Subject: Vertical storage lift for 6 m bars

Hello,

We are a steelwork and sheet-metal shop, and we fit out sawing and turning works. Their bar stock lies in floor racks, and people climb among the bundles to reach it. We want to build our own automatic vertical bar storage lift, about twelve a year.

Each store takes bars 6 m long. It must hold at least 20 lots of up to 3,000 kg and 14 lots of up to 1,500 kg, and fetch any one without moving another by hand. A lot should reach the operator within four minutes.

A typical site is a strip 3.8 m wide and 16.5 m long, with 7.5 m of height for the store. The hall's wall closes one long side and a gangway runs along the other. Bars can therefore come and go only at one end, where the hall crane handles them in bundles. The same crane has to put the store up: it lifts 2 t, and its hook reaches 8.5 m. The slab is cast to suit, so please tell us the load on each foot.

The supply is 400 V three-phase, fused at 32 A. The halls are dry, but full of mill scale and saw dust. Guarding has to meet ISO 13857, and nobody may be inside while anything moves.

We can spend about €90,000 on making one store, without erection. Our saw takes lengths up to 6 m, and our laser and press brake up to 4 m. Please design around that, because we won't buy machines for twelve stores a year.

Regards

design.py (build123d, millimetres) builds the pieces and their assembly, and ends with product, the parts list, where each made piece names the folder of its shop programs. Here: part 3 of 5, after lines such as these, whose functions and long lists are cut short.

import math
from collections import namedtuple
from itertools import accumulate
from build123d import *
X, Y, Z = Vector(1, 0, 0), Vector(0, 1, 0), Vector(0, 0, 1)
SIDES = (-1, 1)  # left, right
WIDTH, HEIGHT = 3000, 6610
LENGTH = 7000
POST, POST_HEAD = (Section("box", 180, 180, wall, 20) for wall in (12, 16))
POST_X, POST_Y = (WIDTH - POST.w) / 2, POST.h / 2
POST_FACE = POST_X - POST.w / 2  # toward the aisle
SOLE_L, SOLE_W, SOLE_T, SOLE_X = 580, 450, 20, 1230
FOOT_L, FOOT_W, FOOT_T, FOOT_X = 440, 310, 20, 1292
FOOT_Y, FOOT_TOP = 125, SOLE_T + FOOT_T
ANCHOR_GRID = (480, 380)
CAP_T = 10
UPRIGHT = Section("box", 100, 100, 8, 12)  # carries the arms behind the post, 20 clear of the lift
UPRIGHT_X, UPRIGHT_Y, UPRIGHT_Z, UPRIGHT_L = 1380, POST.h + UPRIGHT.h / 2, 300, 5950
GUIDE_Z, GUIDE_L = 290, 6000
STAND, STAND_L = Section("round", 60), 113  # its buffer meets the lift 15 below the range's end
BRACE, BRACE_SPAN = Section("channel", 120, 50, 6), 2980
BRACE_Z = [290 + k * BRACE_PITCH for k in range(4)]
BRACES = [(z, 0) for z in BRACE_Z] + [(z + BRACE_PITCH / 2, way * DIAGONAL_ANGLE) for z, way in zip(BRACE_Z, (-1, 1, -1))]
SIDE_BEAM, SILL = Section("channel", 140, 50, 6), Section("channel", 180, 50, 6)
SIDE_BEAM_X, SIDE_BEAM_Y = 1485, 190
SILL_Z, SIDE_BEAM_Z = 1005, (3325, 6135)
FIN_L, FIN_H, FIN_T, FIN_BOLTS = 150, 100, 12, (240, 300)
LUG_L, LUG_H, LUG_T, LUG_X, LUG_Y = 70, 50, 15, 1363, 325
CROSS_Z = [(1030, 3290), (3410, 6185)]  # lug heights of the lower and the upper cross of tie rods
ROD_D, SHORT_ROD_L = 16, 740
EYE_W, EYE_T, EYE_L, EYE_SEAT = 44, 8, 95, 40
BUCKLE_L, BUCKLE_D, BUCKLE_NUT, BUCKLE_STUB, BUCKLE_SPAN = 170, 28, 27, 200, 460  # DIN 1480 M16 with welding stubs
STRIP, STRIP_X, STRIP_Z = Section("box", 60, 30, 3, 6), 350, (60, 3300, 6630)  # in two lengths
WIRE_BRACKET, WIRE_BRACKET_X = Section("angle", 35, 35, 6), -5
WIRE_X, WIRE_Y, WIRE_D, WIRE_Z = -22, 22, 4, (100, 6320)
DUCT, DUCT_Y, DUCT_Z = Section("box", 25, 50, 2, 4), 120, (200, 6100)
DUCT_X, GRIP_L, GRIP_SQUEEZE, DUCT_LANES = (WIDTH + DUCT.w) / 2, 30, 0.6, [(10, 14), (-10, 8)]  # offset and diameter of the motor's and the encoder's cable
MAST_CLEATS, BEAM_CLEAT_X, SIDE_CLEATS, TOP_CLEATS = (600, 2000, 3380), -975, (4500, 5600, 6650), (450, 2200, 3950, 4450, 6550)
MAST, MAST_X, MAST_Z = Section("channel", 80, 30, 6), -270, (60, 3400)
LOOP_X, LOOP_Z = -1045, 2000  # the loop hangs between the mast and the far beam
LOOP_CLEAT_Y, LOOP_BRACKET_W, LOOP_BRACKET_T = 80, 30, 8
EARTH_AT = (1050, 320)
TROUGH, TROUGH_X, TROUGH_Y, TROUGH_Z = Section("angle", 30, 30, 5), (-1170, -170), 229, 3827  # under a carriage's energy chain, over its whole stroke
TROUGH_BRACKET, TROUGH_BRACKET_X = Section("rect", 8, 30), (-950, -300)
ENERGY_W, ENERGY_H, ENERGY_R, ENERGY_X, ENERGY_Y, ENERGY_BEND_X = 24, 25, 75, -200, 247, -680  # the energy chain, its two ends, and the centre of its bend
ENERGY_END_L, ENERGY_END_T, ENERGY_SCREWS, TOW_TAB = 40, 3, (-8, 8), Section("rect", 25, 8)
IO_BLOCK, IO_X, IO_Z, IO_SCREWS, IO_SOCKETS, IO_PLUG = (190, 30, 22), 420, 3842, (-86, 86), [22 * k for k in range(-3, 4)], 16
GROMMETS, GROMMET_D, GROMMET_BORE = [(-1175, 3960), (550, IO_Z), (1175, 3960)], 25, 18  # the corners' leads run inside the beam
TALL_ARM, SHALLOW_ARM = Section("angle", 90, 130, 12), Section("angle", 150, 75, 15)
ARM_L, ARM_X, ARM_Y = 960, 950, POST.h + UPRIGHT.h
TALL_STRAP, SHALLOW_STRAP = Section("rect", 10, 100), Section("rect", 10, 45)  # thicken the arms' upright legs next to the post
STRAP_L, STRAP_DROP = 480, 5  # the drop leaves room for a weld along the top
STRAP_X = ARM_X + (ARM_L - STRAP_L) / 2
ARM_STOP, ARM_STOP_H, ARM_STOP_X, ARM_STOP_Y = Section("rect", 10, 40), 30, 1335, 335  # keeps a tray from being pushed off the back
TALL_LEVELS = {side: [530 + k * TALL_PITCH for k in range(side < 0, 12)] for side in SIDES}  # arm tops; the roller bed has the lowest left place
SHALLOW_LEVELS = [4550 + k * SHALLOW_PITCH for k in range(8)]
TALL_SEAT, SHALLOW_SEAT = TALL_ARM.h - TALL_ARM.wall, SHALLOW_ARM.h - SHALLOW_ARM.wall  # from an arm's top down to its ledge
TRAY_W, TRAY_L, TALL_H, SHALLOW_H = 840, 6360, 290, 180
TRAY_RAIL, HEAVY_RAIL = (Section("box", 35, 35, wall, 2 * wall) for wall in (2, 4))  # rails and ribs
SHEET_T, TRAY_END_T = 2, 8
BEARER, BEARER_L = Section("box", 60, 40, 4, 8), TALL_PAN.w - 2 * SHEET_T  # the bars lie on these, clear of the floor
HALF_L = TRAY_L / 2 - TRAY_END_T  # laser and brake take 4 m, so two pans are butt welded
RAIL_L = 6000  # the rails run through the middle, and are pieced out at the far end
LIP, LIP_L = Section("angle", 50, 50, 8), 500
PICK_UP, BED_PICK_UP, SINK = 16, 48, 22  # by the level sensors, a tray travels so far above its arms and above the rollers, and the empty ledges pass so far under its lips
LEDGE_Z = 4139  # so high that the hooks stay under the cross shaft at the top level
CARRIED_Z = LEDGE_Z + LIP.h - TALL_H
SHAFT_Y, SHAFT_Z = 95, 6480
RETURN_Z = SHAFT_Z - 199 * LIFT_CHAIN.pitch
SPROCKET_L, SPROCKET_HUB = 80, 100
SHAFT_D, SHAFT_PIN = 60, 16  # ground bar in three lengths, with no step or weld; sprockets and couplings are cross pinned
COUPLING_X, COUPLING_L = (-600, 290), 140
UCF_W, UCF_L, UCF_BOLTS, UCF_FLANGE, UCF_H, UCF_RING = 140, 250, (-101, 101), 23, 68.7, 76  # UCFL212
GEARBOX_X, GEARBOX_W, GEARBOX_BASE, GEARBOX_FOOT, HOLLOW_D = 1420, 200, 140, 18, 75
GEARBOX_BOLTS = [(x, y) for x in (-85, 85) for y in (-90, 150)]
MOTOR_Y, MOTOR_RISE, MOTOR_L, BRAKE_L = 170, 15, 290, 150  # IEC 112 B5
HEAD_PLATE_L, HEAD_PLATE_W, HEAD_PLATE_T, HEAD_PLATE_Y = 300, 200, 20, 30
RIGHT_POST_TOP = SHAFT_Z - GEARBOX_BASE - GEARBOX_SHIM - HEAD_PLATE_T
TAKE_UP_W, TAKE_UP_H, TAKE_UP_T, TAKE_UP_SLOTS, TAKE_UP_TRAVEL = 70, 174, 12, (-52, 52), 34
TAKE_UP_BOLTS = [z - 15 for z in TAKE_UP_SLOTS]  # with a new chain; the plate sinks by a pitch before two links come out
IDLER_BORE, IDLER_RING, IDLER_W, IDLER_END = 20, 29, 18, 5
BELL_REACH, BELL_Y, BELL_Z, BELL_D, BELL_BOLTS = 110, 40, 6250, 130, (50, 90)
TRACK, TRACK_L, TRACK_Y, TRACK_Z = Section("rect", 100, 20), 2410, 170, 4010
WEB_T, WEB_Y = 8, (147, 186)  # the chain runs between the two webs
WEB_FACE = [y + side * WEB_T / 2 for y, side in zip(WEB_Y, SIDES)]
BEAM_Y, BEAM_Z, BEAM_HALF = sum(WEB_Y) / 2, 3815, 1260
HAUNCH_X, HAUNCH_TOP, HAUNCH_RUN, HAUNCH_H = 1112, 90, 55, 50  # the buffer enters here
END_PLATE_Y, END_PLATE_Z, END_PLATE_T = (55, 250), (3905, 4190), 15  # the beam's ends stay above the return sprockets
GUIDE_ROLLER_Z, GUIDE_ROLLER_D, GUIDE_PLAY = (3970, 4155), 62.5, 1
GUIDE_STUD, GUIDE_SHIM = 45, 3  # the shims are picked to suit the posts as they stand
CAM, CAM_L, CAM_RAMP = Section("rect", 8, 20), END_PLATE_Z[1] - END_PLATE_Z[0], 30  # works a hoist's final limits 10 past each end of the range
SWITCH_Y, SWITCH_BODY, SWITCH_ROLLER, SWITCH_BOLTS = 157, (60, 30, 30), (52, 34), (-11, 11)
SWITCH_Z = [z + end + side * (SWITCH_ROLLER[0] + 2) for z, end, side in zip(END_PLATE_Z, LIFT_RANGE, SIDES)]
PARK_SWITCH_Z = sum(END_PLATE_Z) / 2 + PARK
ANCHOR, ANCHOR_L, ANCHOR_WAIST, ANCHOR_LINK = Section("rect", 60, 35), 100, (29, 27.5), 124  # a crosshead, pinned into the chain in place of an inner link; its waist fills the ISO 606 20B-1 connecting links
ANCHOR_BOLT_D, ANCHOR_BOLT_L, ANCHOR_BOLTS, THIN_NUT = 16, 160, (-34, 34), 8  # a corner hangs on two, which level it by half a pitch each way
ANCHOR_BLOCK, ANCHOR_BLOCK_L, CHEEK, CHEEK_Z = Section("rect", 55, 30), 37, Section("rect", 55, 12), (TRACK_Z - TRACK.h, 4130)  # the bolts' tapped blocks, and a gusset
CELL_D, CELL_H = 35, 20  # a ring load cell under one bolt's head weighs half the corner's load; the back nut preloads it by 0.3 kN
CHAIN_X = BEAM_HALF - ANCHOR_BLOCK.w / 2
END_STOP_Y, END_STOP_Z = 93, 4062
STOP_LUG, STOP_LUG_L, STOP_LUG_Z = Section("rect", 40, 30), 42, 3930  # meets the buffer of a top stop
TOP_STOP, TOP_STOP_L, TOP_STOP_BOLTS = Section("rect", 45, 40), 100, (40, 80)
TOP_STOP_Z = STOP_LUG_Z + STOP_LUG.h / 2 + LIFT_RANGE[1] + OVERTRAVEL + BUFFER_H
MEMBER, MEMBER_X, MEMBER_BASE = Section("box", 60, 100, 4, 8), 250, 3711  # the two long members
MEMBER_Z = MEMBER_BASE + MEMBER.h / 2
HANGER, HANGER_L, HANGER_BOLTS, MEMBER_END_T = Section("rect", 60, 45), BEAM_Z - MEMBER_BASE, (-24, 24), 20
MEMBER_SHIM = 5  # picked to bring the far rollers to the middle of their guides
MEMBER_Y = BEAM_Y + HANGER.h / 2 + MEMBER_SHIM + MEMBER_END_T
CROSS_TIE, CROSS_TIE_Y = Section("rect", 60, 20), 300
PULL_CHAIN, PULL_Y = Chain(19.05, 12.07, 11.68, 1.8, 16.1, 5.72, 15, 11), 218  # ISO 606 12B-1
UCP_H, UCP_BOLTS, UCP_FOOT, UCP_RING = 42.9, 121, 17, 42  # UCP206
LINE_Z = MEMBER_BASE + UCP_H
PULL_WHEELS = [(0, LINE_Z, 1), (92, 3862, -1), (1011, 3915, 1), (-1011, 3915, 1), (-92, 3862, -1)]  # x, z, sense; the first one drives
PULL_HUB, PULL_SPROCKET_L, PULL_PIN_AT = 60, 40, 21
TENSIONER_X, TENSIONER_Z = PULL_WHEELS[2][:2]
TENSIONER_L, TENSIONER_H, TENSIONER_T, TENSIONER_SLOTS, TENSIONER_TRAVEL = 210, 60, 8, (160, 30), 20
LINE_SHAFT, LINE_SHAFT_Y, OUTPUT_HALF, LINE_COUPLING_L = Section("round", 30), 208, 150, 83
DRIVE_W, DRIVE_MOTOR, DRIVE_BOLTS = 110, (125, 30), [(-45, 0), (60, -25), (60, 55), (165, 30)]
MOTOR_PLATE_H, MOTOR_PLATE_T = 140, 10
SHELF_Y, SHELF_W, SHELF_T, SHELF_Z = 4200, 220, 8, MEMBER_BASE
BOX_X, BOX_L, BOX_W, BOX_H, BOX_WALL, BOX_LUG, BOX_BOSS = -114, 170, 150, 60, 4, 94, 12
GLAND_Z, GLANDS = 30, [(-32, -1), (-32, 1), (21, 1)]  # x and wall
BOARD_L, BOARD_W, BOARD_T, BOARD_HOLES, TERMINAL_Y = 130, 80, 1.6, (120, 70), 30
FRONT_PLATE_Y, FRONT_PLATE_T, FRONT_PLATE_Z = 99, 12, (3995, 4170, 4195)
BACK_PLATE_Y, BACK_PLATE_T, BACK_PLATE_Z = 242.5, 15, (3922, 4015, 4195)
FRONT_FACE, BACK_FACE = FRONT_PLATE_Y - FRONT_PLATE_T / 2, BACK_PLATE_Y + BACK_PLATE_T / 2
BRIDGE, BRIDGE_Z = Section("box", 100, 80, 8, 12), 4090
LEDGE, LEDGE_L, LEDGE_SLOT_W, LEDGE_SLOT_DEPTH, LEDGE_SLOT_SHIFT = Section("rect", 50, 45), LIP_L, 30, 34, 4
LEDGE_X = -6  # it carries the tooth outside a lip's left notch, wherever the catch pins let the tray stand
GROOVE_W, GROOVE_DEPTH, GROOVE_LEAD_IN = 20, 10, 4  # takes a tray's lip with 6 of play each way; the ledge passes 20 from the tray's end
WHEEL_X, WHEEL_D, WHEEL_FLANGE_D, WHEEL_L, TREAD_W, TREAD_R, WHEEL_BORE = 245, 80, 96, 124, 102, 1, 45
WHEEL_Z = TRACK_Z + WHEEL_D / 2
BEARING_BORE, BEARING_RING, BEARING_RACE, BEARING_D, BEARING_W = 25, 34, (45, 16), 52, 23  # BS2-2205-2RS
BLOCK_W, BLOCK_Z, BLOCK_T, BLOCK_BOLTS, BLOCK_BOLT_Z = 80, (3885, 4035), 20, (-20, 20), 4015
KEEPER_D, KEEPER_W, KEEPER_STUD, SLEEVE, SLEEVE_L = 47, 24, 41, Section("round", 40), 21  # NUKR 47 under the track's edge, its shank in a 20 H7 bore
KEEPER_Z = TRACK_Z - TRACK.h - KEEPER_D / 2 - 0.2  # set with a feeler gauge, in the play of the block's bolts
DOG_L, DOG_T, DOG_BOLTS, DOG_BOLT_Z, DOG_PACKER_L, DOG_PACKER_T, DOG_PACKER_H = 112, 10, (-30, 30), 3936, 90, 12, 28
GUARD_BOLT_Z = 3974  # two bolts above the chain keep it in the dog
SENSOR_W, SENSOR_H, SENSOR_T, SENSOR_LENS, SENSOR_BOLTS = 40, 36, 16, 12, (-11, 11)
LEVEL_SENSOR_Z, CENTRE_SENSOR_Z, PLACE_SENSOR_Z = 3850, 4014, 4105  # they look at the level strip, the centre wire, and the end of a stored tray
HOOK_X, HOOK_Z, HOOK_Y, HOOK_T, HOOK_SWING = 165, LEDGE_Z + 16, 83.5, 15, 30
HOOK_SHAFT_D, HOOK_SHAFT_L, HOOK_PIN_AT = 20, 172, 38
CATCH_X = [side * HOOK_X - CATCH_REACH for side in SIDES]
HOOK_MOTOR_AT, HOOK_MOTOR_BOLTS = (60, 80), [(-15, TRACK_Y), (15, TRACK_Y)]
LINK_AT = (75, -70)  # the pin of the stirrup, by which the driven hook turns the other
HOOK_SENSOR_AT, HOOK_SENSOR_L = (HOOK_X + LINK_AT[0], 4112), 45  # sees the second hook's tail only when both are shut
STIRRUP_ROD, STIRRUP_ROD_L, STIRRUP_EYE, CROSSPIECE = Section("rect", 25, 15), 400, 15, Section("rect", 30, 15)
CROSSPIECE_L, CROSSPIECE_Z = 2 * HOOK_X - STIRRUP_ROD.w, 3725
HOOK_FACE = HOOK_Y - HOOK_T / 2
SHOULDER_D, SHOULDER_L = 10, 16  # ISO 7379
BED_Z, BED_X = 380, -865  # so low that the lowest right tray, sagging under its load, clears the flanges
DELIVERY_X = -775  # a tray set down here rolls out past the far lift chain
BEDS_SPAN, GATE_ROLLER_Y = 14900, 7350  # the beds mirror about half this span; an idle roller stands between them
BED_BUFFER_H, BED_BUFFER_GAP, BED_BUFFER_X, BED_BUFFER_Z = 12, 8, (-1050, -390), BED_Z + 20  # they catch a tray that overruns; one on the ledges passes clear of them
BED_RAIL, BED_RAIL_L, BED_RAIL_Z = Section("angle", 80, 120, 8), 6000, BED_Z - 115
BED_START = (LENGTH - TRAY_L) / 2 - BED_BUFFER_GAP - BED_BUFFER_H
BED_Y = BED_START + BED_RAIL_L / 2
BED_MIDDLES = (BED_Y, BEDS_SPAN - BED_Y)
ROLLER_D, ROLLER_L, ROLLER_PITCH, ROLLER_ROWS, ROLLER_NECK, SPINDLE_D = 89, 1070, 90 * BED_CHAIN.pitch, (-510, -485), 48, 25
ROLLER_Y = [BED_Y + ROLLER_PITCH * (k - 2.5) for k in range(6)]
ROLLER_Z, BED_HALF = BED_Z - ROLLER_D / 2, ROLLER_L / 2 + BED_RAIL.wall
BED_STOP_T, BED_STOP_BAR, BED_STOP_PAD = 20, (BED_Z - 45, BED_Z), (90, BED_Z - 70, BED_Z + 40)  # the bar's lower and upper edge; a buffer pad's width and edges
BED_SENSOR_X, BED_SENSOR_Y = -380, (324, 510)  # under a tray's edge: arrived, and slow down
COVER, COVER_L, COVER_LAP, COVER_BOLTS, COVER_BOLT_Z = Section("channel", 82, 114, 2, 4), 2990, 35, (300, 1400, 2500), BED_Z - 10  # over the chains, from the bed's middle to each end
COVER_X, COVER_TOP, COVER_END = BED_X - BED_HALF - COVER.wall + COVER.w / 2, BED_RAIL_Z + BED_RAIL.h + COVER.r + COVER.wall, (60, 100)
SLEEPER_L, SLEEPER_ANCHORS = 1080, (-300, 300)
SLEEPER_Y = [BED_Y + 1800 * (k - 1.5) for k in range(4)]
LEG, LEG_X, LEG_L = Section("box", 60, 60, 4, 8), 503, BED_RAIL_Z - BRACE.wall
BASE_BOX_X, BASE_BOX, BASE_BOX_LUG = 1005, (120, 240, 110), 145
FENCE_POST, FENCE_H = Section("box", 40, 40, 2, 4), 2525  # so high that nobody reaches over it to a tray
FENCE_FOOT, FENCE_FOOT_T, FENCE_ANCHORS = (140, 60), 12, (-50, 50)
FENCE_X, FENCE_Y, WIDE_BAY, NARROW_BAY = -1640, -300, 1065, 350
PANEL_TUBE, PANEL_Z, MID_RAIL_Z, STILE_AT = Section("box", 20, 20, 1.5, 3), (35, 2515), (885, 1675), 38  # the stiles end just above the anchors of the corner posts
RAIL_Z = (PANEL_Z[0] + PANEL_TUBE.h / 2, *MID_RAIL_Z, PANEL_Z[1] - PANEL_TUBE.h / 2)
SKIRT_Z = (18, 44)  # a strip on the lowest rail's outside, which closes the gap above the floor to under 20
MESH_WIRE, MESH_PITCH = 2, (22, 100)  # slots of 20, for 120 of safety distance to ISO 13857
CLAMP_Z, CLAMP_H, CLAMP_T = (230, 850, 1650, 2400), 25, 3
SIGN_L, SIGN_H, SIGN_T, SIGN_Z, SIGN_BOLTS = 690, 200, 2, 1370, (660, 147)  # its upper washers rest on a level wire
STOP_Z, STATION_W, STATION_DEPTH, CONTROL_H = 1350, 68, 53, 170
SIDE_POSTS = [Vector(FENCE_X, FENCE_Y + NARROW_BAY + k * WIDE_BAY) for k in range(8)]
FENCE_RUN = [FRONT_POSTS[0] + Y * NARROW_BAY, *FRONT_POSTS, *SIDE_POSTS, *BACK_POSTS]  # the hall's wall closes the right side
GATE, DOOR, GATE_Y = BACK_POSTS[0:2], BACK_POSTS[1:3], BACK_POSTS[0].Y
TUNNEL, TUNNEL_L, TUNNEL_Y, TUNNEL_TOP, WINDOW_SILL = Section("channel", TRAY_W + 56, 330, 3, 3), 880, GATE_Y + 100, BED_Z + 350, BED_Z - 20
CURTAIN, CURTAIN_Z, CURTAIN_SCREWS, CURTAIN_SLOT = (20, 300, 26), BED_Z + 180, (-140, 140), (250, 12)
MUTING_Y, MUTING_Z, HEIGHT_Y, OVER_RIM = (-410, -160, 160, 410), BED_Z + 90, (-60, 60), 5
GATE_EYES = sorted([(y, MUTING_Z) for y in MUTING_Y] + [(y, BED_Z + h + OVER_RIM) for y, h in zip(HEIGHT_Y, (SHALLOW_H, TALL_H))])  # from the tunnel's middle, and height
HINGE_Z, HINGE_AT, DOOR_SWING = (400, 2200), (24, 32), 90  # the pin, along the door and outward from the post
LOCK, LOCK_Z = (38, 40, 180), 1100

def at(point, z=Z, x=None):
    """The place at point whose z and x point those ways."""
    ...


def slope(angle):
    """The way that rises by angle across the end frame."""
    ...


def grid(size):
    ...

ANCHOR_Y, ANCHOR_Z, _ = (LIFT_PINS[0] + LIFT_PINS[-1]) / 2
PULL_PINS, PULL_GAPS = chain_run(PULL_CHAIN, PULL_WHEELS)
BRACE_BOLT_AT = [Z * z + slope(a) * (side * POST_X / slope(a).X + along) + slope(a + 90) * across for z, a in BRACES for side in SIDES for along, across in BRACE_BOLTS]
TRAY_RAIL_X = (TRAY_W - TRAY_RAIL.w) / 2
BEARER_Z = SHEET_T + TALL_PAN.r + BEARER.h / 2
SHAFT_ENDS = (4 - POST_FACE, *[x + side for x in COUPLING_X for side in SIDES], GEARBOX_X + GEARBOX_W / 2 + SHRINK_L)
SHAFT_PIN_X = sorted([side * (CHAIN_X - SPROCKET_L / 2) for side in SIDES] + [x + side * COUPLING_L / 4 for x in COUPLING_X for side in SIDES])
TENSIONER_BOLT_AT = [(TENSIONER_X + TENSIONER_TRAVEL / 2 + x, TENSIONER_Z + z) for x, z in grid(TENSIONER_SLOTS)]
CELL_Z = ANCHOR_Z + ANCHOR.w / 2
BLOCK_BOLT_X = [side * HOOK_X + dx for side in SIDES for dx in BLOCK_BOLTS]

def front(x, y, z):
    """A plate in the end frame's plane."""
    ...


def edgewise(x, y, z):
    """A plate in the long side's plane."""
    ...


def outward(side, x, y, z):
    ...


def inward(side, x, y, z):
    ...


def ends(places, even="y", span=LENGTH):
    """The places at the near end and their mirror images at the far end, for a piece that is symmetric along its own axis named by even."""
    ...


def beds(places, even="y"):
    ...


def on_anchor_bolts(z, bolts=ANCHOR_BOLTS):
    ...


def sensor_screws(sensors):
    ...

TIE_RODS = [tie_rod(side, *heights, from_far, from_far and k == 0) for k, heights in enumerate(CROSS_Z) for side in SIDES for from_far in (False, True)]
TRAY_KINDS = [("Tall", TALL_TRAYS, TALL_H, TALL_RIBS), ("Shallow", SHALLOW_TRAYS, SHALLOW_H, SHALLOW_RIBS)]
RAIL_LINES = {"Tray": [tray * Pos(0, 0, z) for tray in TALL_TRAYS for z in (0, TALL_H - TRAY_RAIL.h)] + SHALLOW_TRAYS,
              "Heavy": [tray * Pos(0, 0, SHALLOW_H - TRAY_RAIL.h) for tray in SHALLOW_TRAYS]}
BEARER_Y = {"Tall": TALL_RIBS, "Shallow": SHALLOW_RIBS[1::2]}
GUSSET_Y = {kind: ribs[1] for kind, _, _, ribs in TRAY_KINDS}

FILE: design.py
PULL_TURNS = [Vector(gap.X, 0, gap.Y) for gap in PULL_GAPS]
IDLERS = [(x, z) for x, z, _ in PULL_WHEELS[1:]]
PIVOTS = [side * HOOK_X for side in SIDES]
HUB_Y, LINK_Z, STIRRUP_Y = HOOK_FACE + HOOK_PIN_AT, HOOK_Z + LINK_AT[1], HOOK_FACE - SHOULDER_L / 2
LIFT_BOX = Pos(BOX_X, SHELF_Y, SHELF_Z)
LIFT_MOTOR = [Pos(GEARBOX_X, SHAFT_Y + MOTOR_Y, SHAFT_Z + MOTOR_RISE)]
CHEEK_FACE, TOP_STOP_X = ANCHOR_Y + ANCHOR_BOLTS[1] + ANCHOR_BLOCK_L / 2 + CHEEK.h, UPRIGHT_X - (UPRIGHT.w + TOP_STOP.w) / 2
BED_ROLLERS = [outward(1, BED_X, y, ROLLER_Z) for y in ROLLER_Y]
STAND_Y, SPINDLE_Y = ([*row, GATE_ROLLER_Y, *[BEDS_SPAN - y for y in row]] for row in (SLEEPER_Y, ROLLER_Y))
LEVEL_SENSORS = ends([front(STRIP_X - SENSOR_LENS, WEB_FACE[0], LEVEL_SENSOR_Z)])
PLACE_SENSORS = ends([at((side * CHAIN_X, CHEEK_FACE, PLACE_SENSOR_Z), Y, X * side) for side in SIDES])
CENTRE_SENSORS = [at((WIRE_X + SENSOR_LENS, FRONT_FACE, CENTRE_SENSOR_Z), -Y, -X)]
BED_SENSORS = beds([Pos(BED_SENSOR_X, y, BED_RAIL_Z + BED_RAIL.wall) for y in BED_SENSOR_Y])
GATE_SENSORS = [at((DELIVERY_X + TUNNEL.w / 2 + SENSOR_T, TUNNEL_Y + y, z - SENSOR_LENS), -X, Z) for y, z in GATE_EYES]
BAYS = sorted(((round((b - a).length), at((a + b) / 2, Z, a - b)) for a, b in zip(FENCE_RUN, FENCE_RUN[1:])), key=lambda bay: -bay[0])  # the outside is toward -y
GATE_BAY, DOOR_BAY = ([place.position for _, place in BAYS].index((a + b) / 2) for a, b in (GATE, DOOR))
FENCE_POSTS = [(p, [(q - p).normalized() for q in FENCE_RUN[max(k - 1, 0):k + 2] if q != p and not (p in DOOR and q in DOOR)]) for k, p in enumerate(FENCE_RUN)]  # with the ways to its fixed panels
FENCE_FEET = [(p, Z.cross(ways[-1]) if k else ways[0]) for k, (p, ways) in enumerate(FENCE_POSTS)]  # across the fence, but for the one beside a sole plate
MESH_AT, SIGN = front(0, -PANEL_TUBE.h / 2, sum(PANEL_Z) / 2), BAYS[1][1] * front(0, -PANEL_TUBE.h / 2, SIGN_Z)

PLACES = {
    "Sole plate": ends([at((side * SOLE_X, FOOT_Y, SOLE_T / 2), Z, X * side) for side in SIDES]),
    "Foot plate": ends([Pos(side * FOOT_X, FOOT_Y, SOLE_T + FOOT_T / 2) for side in SIDES]),
    "Post anchor": ends([Pos(side * SOLE_X + x, FOOT_Y + y, SOLE_T) for side in SIDES for x, y in grid(ANCHOR_GRID)]),
    **{f"{end} {hand} post{head}": [Pos(side * POST_X, y, 0)] for end, y in (("Near", POST_Y), ("Far", LENGTH - POST_Y)) for hand, side in zip(("left", "right"), SIDES) for head in ("", " head")},
    "Post cap": ends([Pos(-POST_X, POST_Y, HEIGHT - CAP_T / 2)]),
    "Head plate": ends([Pos(GEARBOX_X, SHAFT_Y, RIGHT_POST_TOP + HEAD_PLATE_T / 2)], "x"),
    "Rack upright": ends([at((side * UPRIGHT_X, UPRIGHT_Y, UPRIGHT_Z), Z, X * side) for side in SIDES]),
    "Guide channel": [at((side * POST_FACE, SHAFT_Y, GUIDE_Z), Z, Y * side) for side in SIDES],
    "Wide guide channel": [at((side * POST_FACE, LENGTH - SHAFT_Y, GUIDE_Z), Z, Y * side) for side in SIDES],
    "Top stop": ends([Pos(side * TOP_STOP_X, UPRIGHT_Y, TOP_STOP_Z) for side in SIDES]),
    "Top stop bolt": ends([inward(side, TOP_STOP_X - TOP_STOP.w / 2, UPRIGHT_Y, TOP_STOP_Z + z) for side in SIDES for z in TOP_STOP_BOLTS]),
    "Top buffer": ends([at((side * TOP_STOP_X, UPRIGHT_Y, TOP_STOP_Z), -Z, X) for side in SIDES]),
    "Buffer stand": ends([Pos(side * HAUNCH_X, BEAM_Y, FOOT_TOP) for side in SIDES]),
    "Lift buffer": ends([Pos(side * HAUNCH_X, BEAM_Y, FOOT_TOP + STAND_L) for side in SIDES]),
    "Tall arm": ends([edgewise(side * ARM_X, ARM_Y, z - TALL_ARM.h) for side in SIDES for z in TALL_LEVELS[side]], "z"),
    "Shallow arm": ends([edgewise(side * ARM_X, ARM_Y, z - SHALLOW_ARM.h) for side in SIDES for z in SHALLOW_LEVELS], "z"),
    "Tall strap": ends([edgewise(side * STRAP_X, ARM_Y + TALL_ARM.wall + TALL_STRAP.w / 2, z - STRAP_DROP - TALL_STRAP.h / 2) for side in SIDES for z in TALL_LEVELS[side]], "z"),
    "Shallow strap": ends([edgewise(side * STRAP_X, ARM_Y + SHALLOW_ARM.wall + SHALLOW_STRAP.w / 2, z - STRAP_DROP - SHALLOW_STRAP.h / 2) for side in SIDES for z in SHALLOW_LEVELS], "z"),
    "Arm stop": ends([Pos(side * ARM_STOP_X, ARM_STOP_Y, z - seat) for side in SIDES for levels, seat in ((TALL_LEVELS[side], TALL_SEAT), (SHALLOW_LEVELS, SHALLOW_SEAT)) for z in levels]),
    "Horizontal": ends([at((0, 0, z), X, Z) for z in BRACE_Z], "z"),
    "Rising diagonal": [at((0, 0, z), slope(a), slope(a + 90)) if a > 0 else at((0, LENGTH, z), -slope(a), slope(a + 90)) for z, a in BRACES if a],
    "Falling diagonal": [at((0, 0, z), slope(a), slope(a + 90)) if a < 0 else at((0, LENGTH, z), -slope(a), slope(a + 90)) for z, a in BRACES if a],
    "Brace bolt": ends([front(p.X, -BRACE.wall, p.Z) for p in BRACE_BOLT_AT]),
    "Fin plate": ends([edgewise(side * (SIDE_BEAM_X - SIDE_BEAM.wall - FIN_T / 2), POST.h, z) for side in SIDES for z in (SILL_Z, *SIDE_BEAM_Z)], "z"),
    "Side beam": ends([at((side * SIDE_BEAM_X, SIDE_BEAM_Y, z), Y, Z * -side) for side in SIDES for z in SIDE_BEAM_Z], "x"),
    "Sill beam": ends([at((side * SIDE_BEAM_X, SIDE_BEAM_Y, SILL_Z), Y, Z * -side) for side in SIDES], "x"),
    "Side beam bolt": ends([outward(side, SIDE_BEAM_X, y, z) for side in SIDES for z in (SILL_Z, *SIDE_BEAM_Z) for y in FIN_BOLTS]),
    "Rod lug": ends([edgewise(side * LUG_X, ARM_Y, z) for side in SIDES for heights in CROSS_Z for z in heights], "z"),
    "Lower tie rod": [at(b - way * (EYE_SEAT + SHORT_ROD_L + BUCKLE_SPAN), -way, X) for _, b, way, _ in TIE_RODS[:4]],
    "Upper tie rod": [at(b - way * (EYE_SEAT + SHORT_ROD_L + BUCKLE_SPAN), -way, X) for _, b, way, _ in TIE_RODS[4:]],
    "Short tie rod": [at(b - way * EYE_SEAT, -way, X) for _, b, way, _ in TIE_RODS],
    "Turnbuckle": [at(b - way * (EYE_SEAT + SHORT_ROD_L + BUCKLE_SPAN / 2), way, X) for _, b, way, _ in TIE_RODS],
    "Rod eye": [place for a, b, way, _ in TIE_RODS for place in (at(a, X, way), at(b, X, -way))],
    "Rod bolt": [at(p + face * EYE_T / 2, face, Y) for a, b, _, face in TIE_RODS for p in (a, b)],
    **{f"{which} level strip": ends([Pos(STRIP_X, STRIP.h / 2, 0)], "x") for which in ("Lower", "Upper")},
    "Top wire bracket": [Pos(WIRE_BRACKET_X, 0, 0)],
    "Bottom wire bracket": [Pos(WIRE_BRACKET_X, 0, 0)],
    "Cable duct": ends([Pos(DUCT_X, DUCT_Y, 0)]),
    "Duct cord grip": ends([Pos(DUCT_X, DUCT_Y, z - side * GRIP_L / 3) for z, side in zip(DUCT_Z, SIDES)], "z"),
    "Cable mast": [at((MAST_X, LENGTH, 0), Z, -X)],
    "Mast cleat": [at((MAST_X, LENGTH - MAST.wall, z), Z, -X) for z in MAST_CLEATS],
    "Beam cleat": [at((BEAM_CLEAT_X, LENGTH - BEAM_Y, BEAM_Z), X, -Y)],
    "Loop bracket": [at((LOOP_X, LENGTH, 0), -X, -Y)],
    "Loop cleat": [at((LOOP_X, LENGTH - LOOP_CLEAT_Y, BEAM_Z), -Y, -X)],
    "Member cleat": [front(-MEMBER_X, y, MEMBER_Z + MEMBER.h / 2) for y in TOP_CLEATS] + [at((-MEMBER_X - MEMBER.w / 2, y, MEMBER_Z), Y, -Z) for y in SIDE_CLEATS],
    **{f"{kind} pan": [tray * Pos(0, end * HALF_L / 2, 0) for tray in trays for end in SIDES] for kind, trays, _, _ in TRAY_KINDS},
    "Tray bearer": [tray * edgewise(0, end * y, BEARER_Z) for kind, trays, _, _ in TRAY_KINDS for tray in trays for end in SIDES for y in BEARER_Y[kind]],
    "Tray gusset": [tray * at((side * BEARER_L / 2, end * GUSSET_Y[kind], BEARER_Z + BEARER.h / 2), Y * side, X * -side)
                    for kind, trays, _, _ in TRAY_KINDS for tray in trays for end in SIDES for side in SIDES],
    **{f"{kind} {piece}": [line * at((side * TRAY_RAIL_X, y - HALF_L, TRAY_RAIL.h / 2), Y, X) for line in lines for side in SIDES]
       for kind, lines in RAIL_LINES.items() for piece, y in (("rail", 0), ("rail end", RAIL_L))},
    **{f"{kind} rib": [tray * Pos(side * TRAY_RAIL_X, end * y, 0) for tray in trays for end in SIDES for side in SIDES for y in ribs] for kind, trays, _, ribs in TRAY_KINDS},
    **{f"{kind} tray end": [tray * front(0, end * (HALF_L + TRAY_END_T / 2), 0) for tray in trays for end in SIDES] for kind, trays, _, _ in TRAY_KINDS},
    **{f"{name} tray lip": [tray * at((0, end * (TRAY_L / 2 + LIP.w), h), X * end, Y * -end) for _, trays, h, _ in TRAY_KINDS for tray in trays]
       for name, end in zip(("Near", "Far"), SIDES)},
    **{f"{which} shaft bar": ends([edgewise(x, SHAFT_Y, SHAFT_Z)]) for which, x in zip(("Left", "Middle", "Right"), SHAFT_ENDS[::2])},
    "Shaft coupling": ends([edgewise(x, SHAFT_Y, SHAFT_Z) for x in COUPLING_X], "z"),
    "Lift sprocket": ends([inward(side, CHAIN_X, SHAFT_Y, SHAFT_Z) for side in SIDES], "x"),
    "Shaft pin": ends([Pos(x, SHAFT_Y, SHAFT_Z - SPROCKET_HUB / 2) for x in SHAFT_PIN_X]),
    "Flange bearing": ends([inward(-1, POST_FACE, SHAFT_Y, SHAFT_Z)]),
    "Flange bearing ring": ends([inward(-1, POST_FACE, SHAFT_Y, SHAFT_Z)], "x"),

    "Flange bearing set screw": ends([Pos(UCF_H - 8 - POST_FACE, SHAFT_Y, SHAFT_Z + SHAFT_D / 2 + 10)]),
    "Flange bearing bolt": ends([inward(-1, POST_FACE - UCF_FLANGE, SHAFT_Y, SHAFT_Z + z) for z in UCF_BOLTS]),
    "Lift gearbox": ends([Pos(GEARBOX_X, SHAFT_Y, SHAFT_Z)], "x"),
    "Lift gearbox output": ends([edgewise(GEARBOX_X, SHAFT_Y, SHAFT_Z)], "x"),
    "Lift motor": ends(LIFT_MOTOR, "x"),
    "Lift brake": ends(LIFT_MOTOR, "x"),
    "Lift encoder": ends(LIFT_MOTOR, "x"),
    "Gearbox bolt": ends([Pos(GEARBOX_X + x, SHAFT_Y + y, SHAFT_Z - GEARBOX_BASE + GEARBOX_FOOT) for x, y in GEARBOX_BOLTS]),
    "Gearbox shim": ends([Pos(GEARBOX_X + x, SHAFT_Y + y, RIGHT_POST_TOP + HEAD_PLATE_T) for x, y in GEARBOX_BOLTS]),
    "Take up plate": ends([edgewise(side * (POST_FACE - TAKE_UP_T / 2), SHAFT_Y, RETURN_Z) for side in SIDES]),
    "Take up bolt": ends([inward(side, POST_FACE - TAKE_UP_T, SHAFT_Y, RETURN_Z + z) for side in SIDES for z in TAKE_UP_BOLTS]),
    "Return axle": ends([inward(side, POST_FACE, SHAFT_Y, RETURN_Z) for side in SIDES]),
    "Return sprocket": ends([inward(side, CHAIN_X, SHAFT_Y, RETURN_Z) for side in SIDES]),
    "Return sprocket ring": ends([inward(side, CHAIN_X, SHAFT_Y, RETURN_Z) for side in SIDES]),
    "Return circlip": ends([inward(side, CHAIN_X - IDLER_W / 2, SHAFT_Y, RETURN_Z) for side in SIDES]),
    "Lift chain": ends([edgewise(side * CHAIN_X, 0, 0) for side in SIDES], "z"),
    "Warning bell": [Pos(WIDTH / 2, BELL_Y, BELL_Z)],
    "Bell bolt": [edgewise(WIDTH / 2 + 6, BELL_Y + y, BELL_Z) for y in BELL_BOLTS],
    "Limit switch": ends([at((-POST_FACE, SWITCH_Y, z), X, Z * -side) for z, side in zip(SWITCH_Z, SIDES)]),
    "Park switch": [at((-POST_FACE, LENGTH - SWITCH_Y, PARK_SWITCH_Z), X, Z)],
    "Switch screw": [edgewise(SWITCH_BODY[2] - POST_FACE, y, z + dz) for y, heights in ((SWITCH_Y, SWITCH_Z), (LENGTH - SWITCH_Y, [*SWITCH_Z, PARK_SWITCH_Z])) for z in heights for dz in SWITCH_BOLTS],
    "Outer web": ends([front(0, WEB_Y[0], 0)], "z"),
    "Inner web": ends([front(0, WEB_Y[1], 0)], "z"),
    "Soffit": ends([Pos(0, BEAM_Y, 0)]),
    "Track": ends([edgewise(0, TRACK_Y, TRACK_Z - TRACK.h / 2)]),
    "Beam end plate": ends([edgewise(side * (BEAM_HALF + END_PLATE_T / 2), 0, 0) for side in SIDES], "z"),
    "Limit cam": ends([at((-BEAM_HALF - END_PLATE_T - CAM.w / 2, SWITCH_Y, sum(END_PLATE_Z) / 2), Z, -X)]),
    "Stop lug": ends([outward(side, BEAM_HALF + END_PLATE_T, UPRIGHT_Y, STOP_LUG_Z) for side in SIDES]),
    "Hanger": ends([Pos(side * MEMBER_X, BEAM_Y, BEAM_Z) for side in SIDES]),
    "Cable trough": ends([edgewise(sum(TROUGH_X) / 2, TROUGH_Y, TROUGH_Z)], "z"),
    "Trough bracket": ends([at((x, 0, TROUGH_Z + TROUGH.h / 2), Y, X) for x in TROUGH_BRACKET_X]),
    "Fixed chain end": ends([Pos(ENERGY_X, ENERGY_Y, TROUGH_Z + TROUGH.wall)]),
    "Fixed end screw": ends([Pos(ENERGY_X + x, ENERGY_Y, TROUGH_Z + TROUGH.wall + ENERGY_END_T) for x in ENERGY_SCREWS]),
    "Anchor block": ends([front(side * CHAIN_X, ANCHOR_Y + y, CHEEK_Z[0] + ANCHOR_BLOCK.h / 2) for side in SIDES for y in ANCHOR_BOLTS]),
    "Anchor cheek": ends([at((side * CHAIN_X, CHEEK_FACE - CHEEK.h / 2, 0), Z, X * side) for side in SIDES]),
    "Chain anchor": ends([edgewise(side * CHAIN_X, ANCHOR_Y, ANCHOR_Z) for side in SIDES]),
    "Anchor bolt": on_anchor_bolts(CELL_Z + CELL_H),
    "Anchor back nut": on_anchor_bolts(CELL_Z - ANCHOR.w - THIN_NUT),
    "Anchor lock nut": on_anchor_bolts(CHEEK_Z[0] + ANCHOR_BLOCK.h),
    "Anchor packer": on_anchor_bolts(CELL_Z, ANCHOR_BOLTS[:1]),
    "Load cell": on_anchor_bolts(CELL_Z, ANCHOR_BOLTS[1:]),
    "Level sensor": LEVEL_SENSORS,
    "Level sensor screw": sensor_screws(LEVEL_SENSORS),
    "Place sensor": PLACE_SENSORS,
    "Place sensor screw": sensor_screws(PLACE_SENSORS),
    "Input block": ends([at((IO_X, WEB_FACE[1], IO_Z), Y, X)]),
    "Input block screw": ends([at((IO_X + x, WEB_FACE[1] + IO_BLOCK[2], IO_Z), Y, X) for x in IO_SCREWS]),
    "Grommet": ends([front(x, WEB_Y[1], z) for x, z in GROMMETS]),
    "Guide roller shim": ends([outward(side, BEAM_HALF + END_PLATE_T, SHAFT_Y, z) for side in SIDES for z in GUIDE_ROLLER_Z]),
    "Guide roller": ends([outward(side, BEAM_HALF + END_PLATE_T + GUIDE_SHIM, SHAFT_Y, z) for side in SIDES for z in GUIDE_ROLLER_Z]),
    "Guide roller nut": ends([inward(side, BEAM_HALF, SHAFT_Y, z) for side in SIDES for z in GUIDE_ROLLER_Z]),
    "End stop": ends([inward(side, BEAM_HALF, END_STOP_Y, END_STOP_Z) for side in SIDES]),
    "Long member": ends([at((side * MEMBER_X, MEMBER_Y, MEMBER_Z), Y, X) for side in SIDES]),
    "Member end": ends([front(side * MEMBER_X, MEMBER_Y - MEMBER_END_T / 2, MEMBER_Z) for side in SIDES]),
    "Member shim": ends([front(side * MEMBER_X, BEAM_Y + (HANGER.h + MEMBER_SHIM) / 2, MEMBER_Z) for side in SIDES]),
    "Member bolt": ends([front(side * MEMBER_X, BEAM_Y - HANGER.h / 2, MEMBER_Z + z) for side in SIDES for z in HANGER_BOLTS]),
    "Cross tie": ends([edgewise(0, CROSS_TIE_Y, MEMBER_BASE - CROSS_TIE.h / 2)], "z"),
    "Motor plate": [front(0, (LENGTH - DRIVE_W - MOTOR_PLATE_T) / 2, LINE_Z)],
    "Box shelf": [Pos(0, SHELF_Y, SHELF_Z - SHELF_T / 2)],
    "Extractor gearmotor": [Pos(0, LENGTH / 2, LINE_Z)],
    "Extractor output": [at((0, LENGTH / 2 - OUTPUT_HALF, LINE_Z), Y, X)],
    "Extractor motor bolt": [front(x, (LENGTH - DRIVE_W) / 2 - MOTOR_PLATE_T, LINE_Z + z) for x, z in DRIVE_BOLTS],
    "Line shaft": ends([at((0, LINE_SHAFT_Y, LINE_Z), Y, PULL_TURNS[0])]),
    "Line coupling": ends([front(0, LENGTH / 2 - OUTPUT_HALF, LINE_Z)], "z"),
    "Pillow block": ends([front(0, CROSS_TIE_Y, LINE_Z)], "x"),
    "Pillow block ring": ends([front(0, CROSS_TIE_Y, LINE_Z)], "x"),
    "Pillow block set screw": ends([Pos(0, CROSS_TIE_Y - 20, LINE_Z + LINE_SHAFT.w / 2 + 6)]),
    "Pillow block bolt": ends([Pos(side * UCP_BOLTS / 2, CROSS_TIE_Y, LINE_Z - UCP_H + UCP_FOOT) for side in SIDES]),
    "Extractor sprocket": ends([at((0, PULL_Y, LINE_Z), Y, PULL_TURNS[0])]),
    "Sprocket pin": ends([at((0, PULL_Y + PULL_PIN_AT, LINE_Z), PULL_TURNS[0], Y)]),
    "Idler axle": ends([at((x, WEB_Y[1] - WEB_T / 2, z), Y, X) for x, z in IDLERS]),
    "Tensioner plate": ends([front(TENSIONER_X, WEB_Y[1] + (WEB_T + TENSIONER_T) / 2, TENSIONER_Z)]),
    "Tensioner bolt": ends([at((x, WEB_Y[1] + WEB_T / 2 + TENSIONER_T, z), Y, X) for x, z in TENSIONER_BOLT_AT]),
    "Idler sprocket": ends([at((x, PULL_Y, z), Y, turn) for (x, z), turn in zip(IDLERS, PULL_TURNS[1:])]),
    "Idler sprocket ring": ends([front(x, PULL_Y, z) for x, z in IDLERS]),
    "Idler circlip": ends([at((x, PULL_Y + IDLER_W / 2, z), Y, X) for x, z in IDLERS]),
    "Extractor chain": ends([front(0, PULL_Y, 0)], "z"),
    "Lift box": [LIFT_BOX],
    "Lift box lid": [LIFT_BOX * Pos(0, 0, BOX_H)],
    "Lift box bolt": [LIFT_BOX * Pos(0, side * BOX_LUG, BOX_WALL) for side in SIDES],
    "Gland": [LIFT_BOX * at((x, side * BOX_W / 2, GLAND_Z), Y * side, X) for x, side in GLANDS],
    "Lift board": [LIFT_BOX * Pos(0, 0, BOX_BOSS)],
    "Board screw": [LIFT_BOX * Pos(x, y, BOX_BOSS + BOARD_T) for x, y in grid(BOARD_HOLES)],
    "Front plate": ends([front(0, FRONT_PLATE_Y, 0)], "z"),
    "Back plate": ends([front(0, BACK_PLATE_Y, 0)], "z"),
    "Bridge": ends([at((0, TRACK_Y, BRIDGE_Z), Y, Z)]),
    "Ledge": ends([Pos(LEDGE_X, BACK_FACE + LEDGE.w / 2, LEDGE_Z + GROOVE_DEPTH)]),
    "Tow tab": ends([edgewise(ENERGY_X, ENERGY_Y, BACK_PLATE_Z[1] - TOW_TAB.h / 2)]),
    "Moving chain end": ends([at((ENERGY_X, ENERGY_Y, BACK_PLATE_Z[1] - TOW_TAB.h), -Z, X)]),
    "Moving end screw": ends([at((ENERGY_X + x, ENERGY_Y, BACK_PLATE_Z[1] - TOW_TAB.h - ENERGY_END_T), -Z, X) for x in ENERGY_SCREWS]),
    "Wheel": ends([front(side * WHEEL_X, TRACK_Y, WHEEL_Z) for side in SIDES]),
    **{name: ends([front(side * WHEEL_X, TRACK_Y + way * (WHEEL_L - BEARING_W) / 2, WHEEL_Z) for side in SIDES for way in SIDES]) for name in ("Wheel bearing", "Wheel bearing ring")},
    "Wheel shim": ends([at((side * WHEEL_X, TRACK_Y + way * WHEEL_L / 2, WHEEL_Z), Y * way, X) for side in SIDES for way in SIDES]),
    "Wheel axle": ends([at((side * WHEEL_X, FRONT_FACE, WHEEL_Z), Y, X) for side in SIDES]),
    "Axle set screw": ends([outward(side, WHEEL_X + BEARING_BORE / 2 + 16, BACK_PLATE_Y, WHEEL_Z) for side in SIDES]),
    "Roller block": ends([front(x, FRONT_FACE - BLOCK_T / 2, 0) for x in PIVOTS], "z"),
    "Roller block bolt": ends([front(x, FRONT_FACE - BLOCK_T, BLOCK_BOLT_Z) for x in BLOCK_BOLT_X]),
    "Roller sleeve": ends([at((x, FRONT_FACE, KEEPER_Z), Y, X) for x in PIVOTS]),
    "Keeper roller": ends([at((x, FRONT_FACE + SLEEVE_L, KEEPER_Z), Y, X) for x in PIVOTS]),
    "Chain dog": ends([front(0, PULL_Y, 0)], "z"),
    "Dog packer": ends([front(0, PULL_Y + (DOG_T + DOG_PACKER_T) / 2, DOG_BOLT_Z)]),
    "Dog bolt": ends([at((x, BACK_FACE, DOG_BOLT_Z), Y, X) for x in DOG_BOLTS]),
    "Chain guard bolt": ends([at((x, BACK_FACE, GUARD_BOLT_Z), Y, X) for x in DOG_BOLTS]),
    "Hook bush": ends([at((x, y, HOOK_Z), Y, X) for y in (FRONT_FACE, BACK_FACE - BACK_PLATE_T) for x in PIVOTS]),
    "Hook": ends([front(x, HOOK_Y, HOOK_Z) for x in PIVOTS], "z"),
    "Hook shaft": ends([at((x, HOOK_FACE, HOOK_Z), Y, Z) for x in PIVOTS]),
    "Catch pin": ends([at((x, HOOK_FACE, HOOK_Z), Y, X) for x in CATCH_X]),
    "Hook gearmotor": ends([at((-HOOK_X, HOOK_MOTOR_BOLTS[0][1], HOOK_Z), Z, X)]),
    "Hook output": ends([at((-HOOK_X, HUB_Y, HOOK_Z), Y, Z)]),
    "Hook collar": ends([at((HOOK_X, HUB_Y, HOOK_Z), Y, Z)]),
    "Hook cross pin": ends([Pos(x, HUB_Y, HOOK_Z) for x in PIVOTS]),
    "Hook motor bolt": ends([Pos(x, y, BRIDGE_Z + BRIDGE.w / 2 + 6) for x, y in HOOK_MOTOR_BOLTS]),
    "Stirrup rod": ends([Pos(x + LINK_AT[0], STIRRUP_Y, LINK_Z) for x in PIVOTS]),
    "Crosspiece": ends([at((LINK_AT[0], STIRRUP_Y, CROSSPIECE_Z), X, Z)]),
    "Stirrup prong": ends([at((x + LINK_AT[0], STIRRUP_Y + STIRRUP_ROD.h / 2, CROSSPIECE_Z), Y, X) for x in PIVOTS]),
    "Shoulder screw": ends([front(x + LINK_AT[0], HOOK_FACE, LINK_Z) for x in PIVOTS]),
    "Hook sensor": ends([at((HOOK_SENSOR_AT[0], FRONT_FACE, HOOK_SENSOR_AT[1]), Y, X)]),
    "Sensor": CENTRE_SENSORS,
    "Sensor screw": sensor_screws(CENTRE_SENSORS),
    "Sleeper": [edgewise(BED_X, y, 0) for y in STAND_Y],
    "Bed anchor": [Pos(BED_X + x, y, BRACE.wall) for y in STAND_Y for x in SLEEPER_ANCHORS],
    "Bed leg": [Pos(BED_X + side * LEG_X, y, BRACE.wall) for y in STAND_Y for side in SIDES],
    **{name: [at((BED_X + side * BED_HALF, y, BED_RAIL_Z), Y * side, X * -side) for y in middles for side in SIDES]
       for name, middles in (("Bed rail", (BED_Y, BEDS_SPAN - BED_Y)), ("Gate rail", [GATE_ROLLER_Y]))},
    **{name: beds(BED_ROLLERS[:-1]) for name in ("Bed roller", "Roller spindle")},
    **{name: beds(BED_ROLLERS[-1:]) for name in ("Drum motor shell", "Drum motor spindle")},
    **{name: [outward(1, BED_X, GATE_ROLLER_Y, ROLLER_Z)] for name in ("Gate roller", "Gate spindle")},
    "Spindle bolt": [at((BED_X + side * BED_HALF, y, ROLLER_Z), X * side, Y) for side in SIDES for y in SPINDLE_Y],
    "Bed chain": beds([edgewise(BED_X + ROLLER_ROWS[k % 2], y, ROLLER_Z) for k, y in enumerate(ROLLER_Y[:-1])], "z"),
    **{f"{name} chain cover": [at((COVER_X, y + end * COVER_L / 2, COVER_TOP), -Z, X * -end) for y in BED_MIDDLES] for name, end in zip(("Near", "Far"), SIDES)},
    "Cover end": [front(COVER_X, y + end * (COVER_L - COVER.wall / 2), COVER_TOP - COVER.wall - COVER_END[1] / 2) for y in BED_MIDDLES for end in SIDES],
    "Cover bolt": beds([at((COVER_X - COVER.w / 2, BED_Y + end * y, COVER_BOLT_Z), -X, Y) for end in SIDES for y in COVER_BOLTS]),
    "Bed stop": beds([front(0, BED_START - BED_STOP_T / 2, 0)], "z"),
    "Bed buffer": beds([at((x, BED_START, BED_BUFFER_Z), Y, X) for x in BED_BUFFER_X]),
    "Bed sensor": BED_SENSORS,
    "Bed sensor screw": sensor_screws(BED_SENSORS),
    "Base box": ends([Pos(BASE_BOX_X, FOOT_Y, SOLE_T)]),
    "Base box bolt": ends([Pos(BASE_BOX_X, FOOT_Y + side * BASE_BOX_LUG, SOLE_T + 6) for side in SIDES]),
    "Earth lug": [Pos(*EARTH_AT, SOLE_T)],
    "Earth screw": [Pos(*EARTH_AT, SOLE_T + 2)],
    "Fence post": [Pos(p) for p, _ in FENCE_POSTS],
    "Fence foot": [at(p + Z * FENCE_FOOT_T / 2, Z, way) for p, way in FENCE_FEET],
    "Fence anchor": [Pos(p + way * x + Z * FENCE_FOOT_T) for p, way in FENCE_FEET for x in FENCE_ANCHORS],
    "Post plug": [Pos(p + Z * FENCE_H) for p, _ in FENCE_POSTS],
    "End clamp": [at(p + Z * z, Z, ways[0]) for p, ways in FENCE_POSTS if len(ways) == 1 for z in CLAMP_Z],
    "Line clamp": [at(p + Z * z, Z, ways[0]) for p, ways in FENCE_POSTS if ways[0].dot(ways[-1]) < -0.5 for z in CLAMP_Z],
    "Corner clamp": [at(p + Z * z, ways[0].cross(ways[1]), ways[0]) for p, ways in FENCE_POSTS if abs(ways[0].dot(ways[-1])) < 0.5 for z in CLAMP_Z],
    "Panel stile": [place * Pos(side * (bay / 2 - STILE_AT), 0, 0) for bay, place in BAYS for side in SIDES],
    "Wide rail": [place * edgewise(0, 0, z) for bay, place in BAYS if bay == WIDE_BAY for z in RAIL_Z],
    "Narrow rail": [place * edgewise(0, 0, z) for bay, place in BAYS if bay == NARROW_BAY for z in RAIL_Z],
    "Wide skirt": [place * front(0, -(PANEL_TUBE.h + SHEET_T) / 2, sum(SKIRT_Z) / 2) for bay, place in BAYS if bay == WIDE_BAY],
    "Narrow skirt": [place * front(0, -(PANEL_TUBE.h + SHEET_T) / 2, sum(SKIRT_Z) / 2) for bay, place in BAYS if bay == NARROW_BAY],
    "Wide mesh": [place * MESH_AT for k, (bay, place) in enumerate(BAYS) if bay == WIDE_BAY and k != GATE_BAY],
    "Narrow mesh": [place * MESH_AT for bay, place in BAYS if bay == NARROW_BAY],
    "Sign": [SIGN * Pos(0, 0, MESH_WIRE + SIGN_T / 2)],
    "Sign bolt": [SIGN * Pos(x, y, MESH_WIRE + SIGN_T) for x, y in grid(SIGN_BOLTS)],
    "Sign spacer": [SIGN * Pos(x, y) for x, y in grid(SIGN_BOLTS)],
    "Sign washer": [SIGN * at((x, y, 0), -Z, X) for x, y in grid(SIGN_BOLTS)],
    "Sign nut": [SIGN * at((x, y, -2), -Z, X) for x, y in grid(SIGN_BOLTS)],
    "Gate sheet": [front(0, GATE_Y + (PANEL_TUBE.h + SHEET_T) / 2, 0)],
    "Gate tunnel": [at((DELIVERY_X, TUNNEL_Y, TUNNEL_TOP), -Z, X)],
    "Light curtain": [Pos(DELIVERY_X, 0) * outward(side, TUNNEL.w / 2, TUNNEL_Y, CURTAIN_Z) for side in SIDES],
    "Curtain screw": [Pos(DELIVERY_X, 0) * outward(side, TUNNEL.w / 2 + CURTAIN[2], TUNNEL_Y, CURTAIN_Z + z) for side in SIDES for z in CURTAIN_SCREWS],
    "Muting sensor": [place for place, (_, z) in zip(GATE_SENSORS, GATE_EYES) if z == MUTING_Z],
    "Height sensor": [place for place, (_, z) in zip(GATE_SENSORS, GATE_EYES) if z != MUTING_Z],
    "Gate sensor screw": [place * at((-SENSOR_LENS, y, 0), -Z, X) for place in GATE_SENSORS for y in SENSOR_BOLTS],
    **{name: [Pos(SIDE_POSTS[-1] + Z * STOP_Z), at(DOOR[0] + Z * STOP_Z, Z, -X)] for name in ("Stop station", "Stop button")},  # outside and inside
    "Control station": [Pos(GATE[0] + Z * STOP_Z)],
    **{name: [at(DOOR[1] + (-HINGE_AT[0], HINGE_AT[1], z), Z, -X) for z in HINGE_Z] for name in ("Hinge post leaf", "Hinge door leaf")},
    "Door lock": [Pos(DOOR[0] + Z * LOCK_Z)],
    "Door handle": [Pos(DOOR[0] + (STILE_AT, 0, LOCK_Z + 50))],
}
ORIGINS = {piece: [place.position for place in places] for piece, places in PLACES.items()}


def placed(name, piece):
    return [place * piece for place in PLACES[name]]


def every(*pieces):
    return [f"{piece}-{k + 1}" for piece in pieces for k in range(len(PLACES[piece]))]


def share(k, count, *pieces):
    """The k-th of count equal shares of each piece's copies."""
    return [name for piece in pieces for name in every(piece)[k * len(PLACES[piece]) // count:(k + 1) * len(PLACES[piece]) // count]]


def halves(names):
    return names[:len(names) // 2], names[len(names) // 2:]


def chosen(test, *pieces):
    """The copies whose origins pass the test."""
    return [name for piece in pieces for name, point in zip(every(piece), ORIGINS[piece]) if test(point)]


def pick(far, side, *pieces):
    """The copies at the near (0) or far (1) end, on one side or (0) on both."""
    return chosen(lambda p: (p.Y > LENGTH / 2) == far and p.X * side >= 0, *pieces)


# ======== Bodies, joins, joints and the order of assembly
BODIES, JOINS, JOINTS, COUPLES, LOOPS = {"frame": ["Sole plate-1"], "lift": []}, [], [], [], []
END_NAMES, EXTRACTORS, HANDS = ("near", "far"), ("extractor", "far extractor"), {-1: "left", 1: "right"}
CORNERS = [(far, side) for far in (0, 1) for side in SIDES]
OUT = (-Y, Y)  # away from the near and the far end


def put(names, way=Z, travel=60):
    return {"put": [names] if isinstance(names, str) else names, "from": list(way), "travel": travel}


def steered(names, *moves):
    """Put in by several moves, given from the place outward."""
    return {"put": names, "path": [list(move) for move in moves]}


def built(name, steps, way=Z, travel=60):
    """Built aside, then put in."""
    return [{"group": name, "steps": steps}, put("@" + name, way, travel)]


def join(how, first, second):
    """Joins two lists of copies in turn; the shorter one is shared evenly."""
    count = max(len(first), len(second))
    JOINS.extend([first[k * len(first) // count], second[k * len(second) // count], how] for k in range(count))


def origin(name):
    piece, _, number = name.rpartition("-")
    return list(ORIGINS[piece][int(number) - 1])


def hinge(name, on, copies, axis, **words):
    """A body that turns about its first copy's origin."""
    BODIES[name] = copies
    JOINTS.append({"name": name, "type": "hinge", "on": on, "moves": name, "at": origin(copies[0]), "axis": list(axis), **words})


def switch_steps(upper):
    level = lambda far, *pieces: chosen(lambda p: (p.Y > LENGTH / 2, p.Z > TRACK_Z) == (far, upper), *pieces)
    return [step for far in (0, 1) for step in (put(level(far, "Limit switch", "Park switch"), -OUT[far]), put(level(far, "Switch screw"), X))]


def top_stop_steps():
    """They close the guides over the lift."""
    return [*[put(chosen(lambda p: p.X * side > 0, piece), X * -side) for side in SIDES for piece in ("Top stop", "Top stop bolt")], put(every("Top buffer"), -Z)]


def post_steps(far, side):
    here = lambda *pieces: pick(far, side, *pieces)
    name = f"{END_NAMES[far].title()} {HANDS[side]} post"
    post, head, top, inside, aisle = every(name), every(name + " head"), here("Post cap", "Head plate"), -OUT[far], X * -side
    join("weld", here("Sole plate", "Buffer stand") + post, here("Foot plate"))
    guide = here("Guide channel", "Wide guide channel")
    join("weld", head + guide + here("Rack upright", "Cable duct") + here("Fin plate")[:-1], post)
    join("weld", top + guide + here("Rack upright") + here("Fin plate")[-1:], head)
    join("weld", here("Tall arm", "Shallow arm", "Rod lug"), here("Rack upright"))
    join("weld", here("Tall strap", "Shallow strap"), here("Tall arm", "Shallow arm"))
    join("weld", here("Arm stop"), here("Tall arm", "Shallow arm"))
    join("weld", here("Return axle"), here("Take up plate"))
    join("press", here("Duct cord grip"), here("Cable duct"))
    return built(name.lower(), [put(post), put(head), put(top), put(here("Foot plate"), -Z), put(here("Sole plate"), -Z), put(here("Buffer stand")),
                                put(guide, aisle), *[put(duct, X) for duct in here("Cable duct")], put(here("Fin plate"), inside),
                                put(here("Rack upright"), inside, 200), put(here("Rod lug"), inside), put(here("Tall arm", "Shallow arm"), inside, 200), put(here("Tall strap", "Shallow strap"), inside), put(here("Arm stop")),
                                *built(name.lower() + " take up", [put(here("Take up plate")), put(here("Return axle"), aisle)], aisle), put(here("Take up bolt"), aisle)])


def return_steps(far, side):
    """A return sprocket goes on after the lower final limits, whose screws it covers."""
    here, aisle = lambda *pieces: pick(far, side, *pieces), X * -side
    join("snap", here("Return circlip"), here("Return axle"))
    return [put(here("Return sprocket", "Return sprocket ring"), aisle, 40), put(here("Return circlip"), aisle, 20)]


def bracing_steps():
    steps = []
    for far in (0, 1):
        steps += [put(pick(far, 0, "Horizontal", "Rising diagonal", "Falling diagonal"), OUT[far]), put(pick(far, 0, "Brace bolt"), OUT[far])]
    for k, (pin, _, way, face) in enumerate(TIE_RODS):
        rods, eyes = [every("Lower tie rod", "Upper tie rod")[k], every("Short tie rod")[k]], share(k, len(TIE_RODS), "Rod eye")
        join("weld", rods, eyes)
        join("weld", rods, [every("Turnbuckle")[k]])
        path = (face * (79 if face.X * pin.X > 0 else LUG_X), Z * HEIGHT)  # lowered past the arms' outer ends, or down the aisle
        steps += [{"group": f"tie rod {k + 1}", "steps": [put(rods[0]), put(eyes[0], -way), put(every("Turnbuckle")[k], way), put(rods[1], way), put(eyes[1], way)]},
                  steered([f"@tie rod {k + 1}"], *path), steered(share(k, len(TIE_RODS), "Rod bolt"), *path)]
    for side in SIDES:
        for near, far in zip(pick(0, side, "Sill beam", "Side beam"), pick(1, side, "Sill beam", "Side beam")):
            join("weld", [near], [far])
            steps += built(near.lower(), [put(near), put(far, Y)], X * side)
        steps.append(put(pick(0, side, "Side beam bolt") + pick(1, side, "Side beam bolt"), X * side))
    return steps


def marker_steps():
    """These are welded to the braces on site, once the frame is plumb, and the paint is made good."""
    steps = []
    for far in (0, 1):
        strips = pick(far, 0, "Lower level strip", "Upper level strip")
        join("weld", strips[:1], strips[1:])
        join("weld", strips, pick(far, 0, "Horizontal"))
        steps += [put(strip, -OUT[far]) for strip in strips]
    join("weld", every("Bottom wire bracket", "Top wire bracket"), pick(0, 0, "Horizontal")[::3])
    join("weld", every("Cable mast"), pick(1, 0, "Horizontal")[:2])
    join("weld", every("Mast cleat"), every("Cable mast"))
    return [*steps, put(every("Bottom wire bracket", "Top wire bracket"), Y), put("Cable mast-1", -Y), put(every("Mast cleat"), -Y)]


def stand_steps(own):
    """Sleepers, legs and rails, and the rollers between the rails."""
    rails, rollers, spindles = own("Bed rail", "Gate rail"), own("Bed roller", "Drum motor shell", "Gate roller"), own("Roller spindle", "Drum motor spindle", "Gate spindle")
    join("weld", own("Bed leg"), own("Sleeper"))
    join("weld", own("Bed leg"), rails * len(own("Sleeper")))
    return [put(own("Sleeper")), put(own("Bed leg")), put(rails), *[put(stop) for stop in own("Bed stop")], *[put([*pair]) for pair in zip(rollers, spindles)],
            *[put(bolts, X * side) for bolts, side in zip(halves(own("Spindle bolt")), SIDES)]]


def bed_steps(name, drive, side):
    """The bed on the store's (-1) or the hall's (1) side of the gate."""
    own = lambda *pieces: chosen(lambda p: (p.Y - GATE_ROLLER_Y) * side > 1, *pieces)
    rollers, covers = own("Bed roller", "Drum motor shell"), own("Near chain cover", "Far chain cover")
    names = [f"{name} roller {k + 1}" for k in range(len(rollers) - 1)] + [drive]
    join("weld", own("Bed stop"), own("Bed rail"))
    join("weld", own("Cover end"), covers)
    for joint, roller in zip(names, rollers):
        hinge(joint, "frame", [roller], -X)
    for k, chain in reversed(list(enumerate(own("Bed chain")))):
        COUPLES.append({"follows": names[k], "drive": names[k + 1], "between": rollers[k:k + 2], "belt": chain})
    covering = [step for cover, end in zip(covers, own("Cover end")) for step in built(cover.lower(), [put(cover), put(end, -Z, COVER.h)], Z, 2 * COVER.h)]
    return built(name, [*stand_steps(own), {"put": own("Bed chain"), "in_place": "wound"}, *covering, put(own("Cover bolt"), -X),
                        put(own("Bed sensor")), put(own("Bed sensor screw")), put(own("Bed buffer"), Y * -side, 30)])


def conveyor_steps():
    hinge("gate roller", "frame", every("Gate roller"), -X)
    return [*bed_steps("bed", "delivery", -1), *built("gate stand", stand_steps(lambda *pieces: chosen(lambda p: abs(p.Y - GATE_ROLLER_Y) < 1, *pieces))),
            *bed_steps("station", "loading", 1), put(every("Bed anchor"))]

def tray_steps():
    """The steps of the stored trays, which sink down the aisle and go sideways onto their arms, and of the tray on the lift."""
    stored, carried = [], []
    for kind, trays, height, _ in TRAY_KINDS:
        for k, (x, _, z) in enumerate(tray.position for tray in trays):
            own = lambda *pieces: chosen(lambda p: abs(p.X - x) < TRAY_W / 2 and -1 < p.Z - z < height + 1, *pieces)
            name, pans, ribs, plates, bearers = f"{kind.lower()} tray {k + 1}", own(f"{kind} pan"), own(f"{kind} rib"), own(f"{kind} tray end"), own("Tray bearer")
            rails, rail_ends, lips = own("Tray rail", "Heavy rail"), own("Tray rail end", "Heavy rail end"), own("Near tray lip", "Far tray lip")
            gussets, gusset_bearers = own("Tray gusset"), [copy for copy in bearers if round(abs(origin(copy)[1] - LENGTH / 2)) == GUSSET_Y[kind]]
            for first, second in ((pans[:1], pans[1:]), (rails * 2, pans), (rail_ends, rails), (ribs, pans), (bearers, pans), (gussets, gusset_bearers), (gussets, pans), (plates, pans), (lips, plates)):
                join("weld", first, second)
            steps = [*map(put, pans, OUT), *[put([copy for copy in copies if (origin(copy)[0] - x) * side > 0], X * side) for copies in (rails, rail_ends, ribs) for side in SIDES],
                     put(bearers, Z, height), put(gussets, Z, height), *map(put, plates, OUT), *map(put, lips, OUT)]
            if x:
                join("rests", plates, every(f"{kind} arm")[k::len(trays)])
                stored += [{"group": name, "steps": steps}, steered(["@" + name], Z * PICK_UP, X * -x, Z * (HEIGHT - z))]
            else:
                BODIES["tray"] = pans + rails + rail_ends + ribs + bearers + gussets + plates + lips
                carried = built(name, steps, Z, HEIGHT - CARRIED_Z)
    return stored, carried
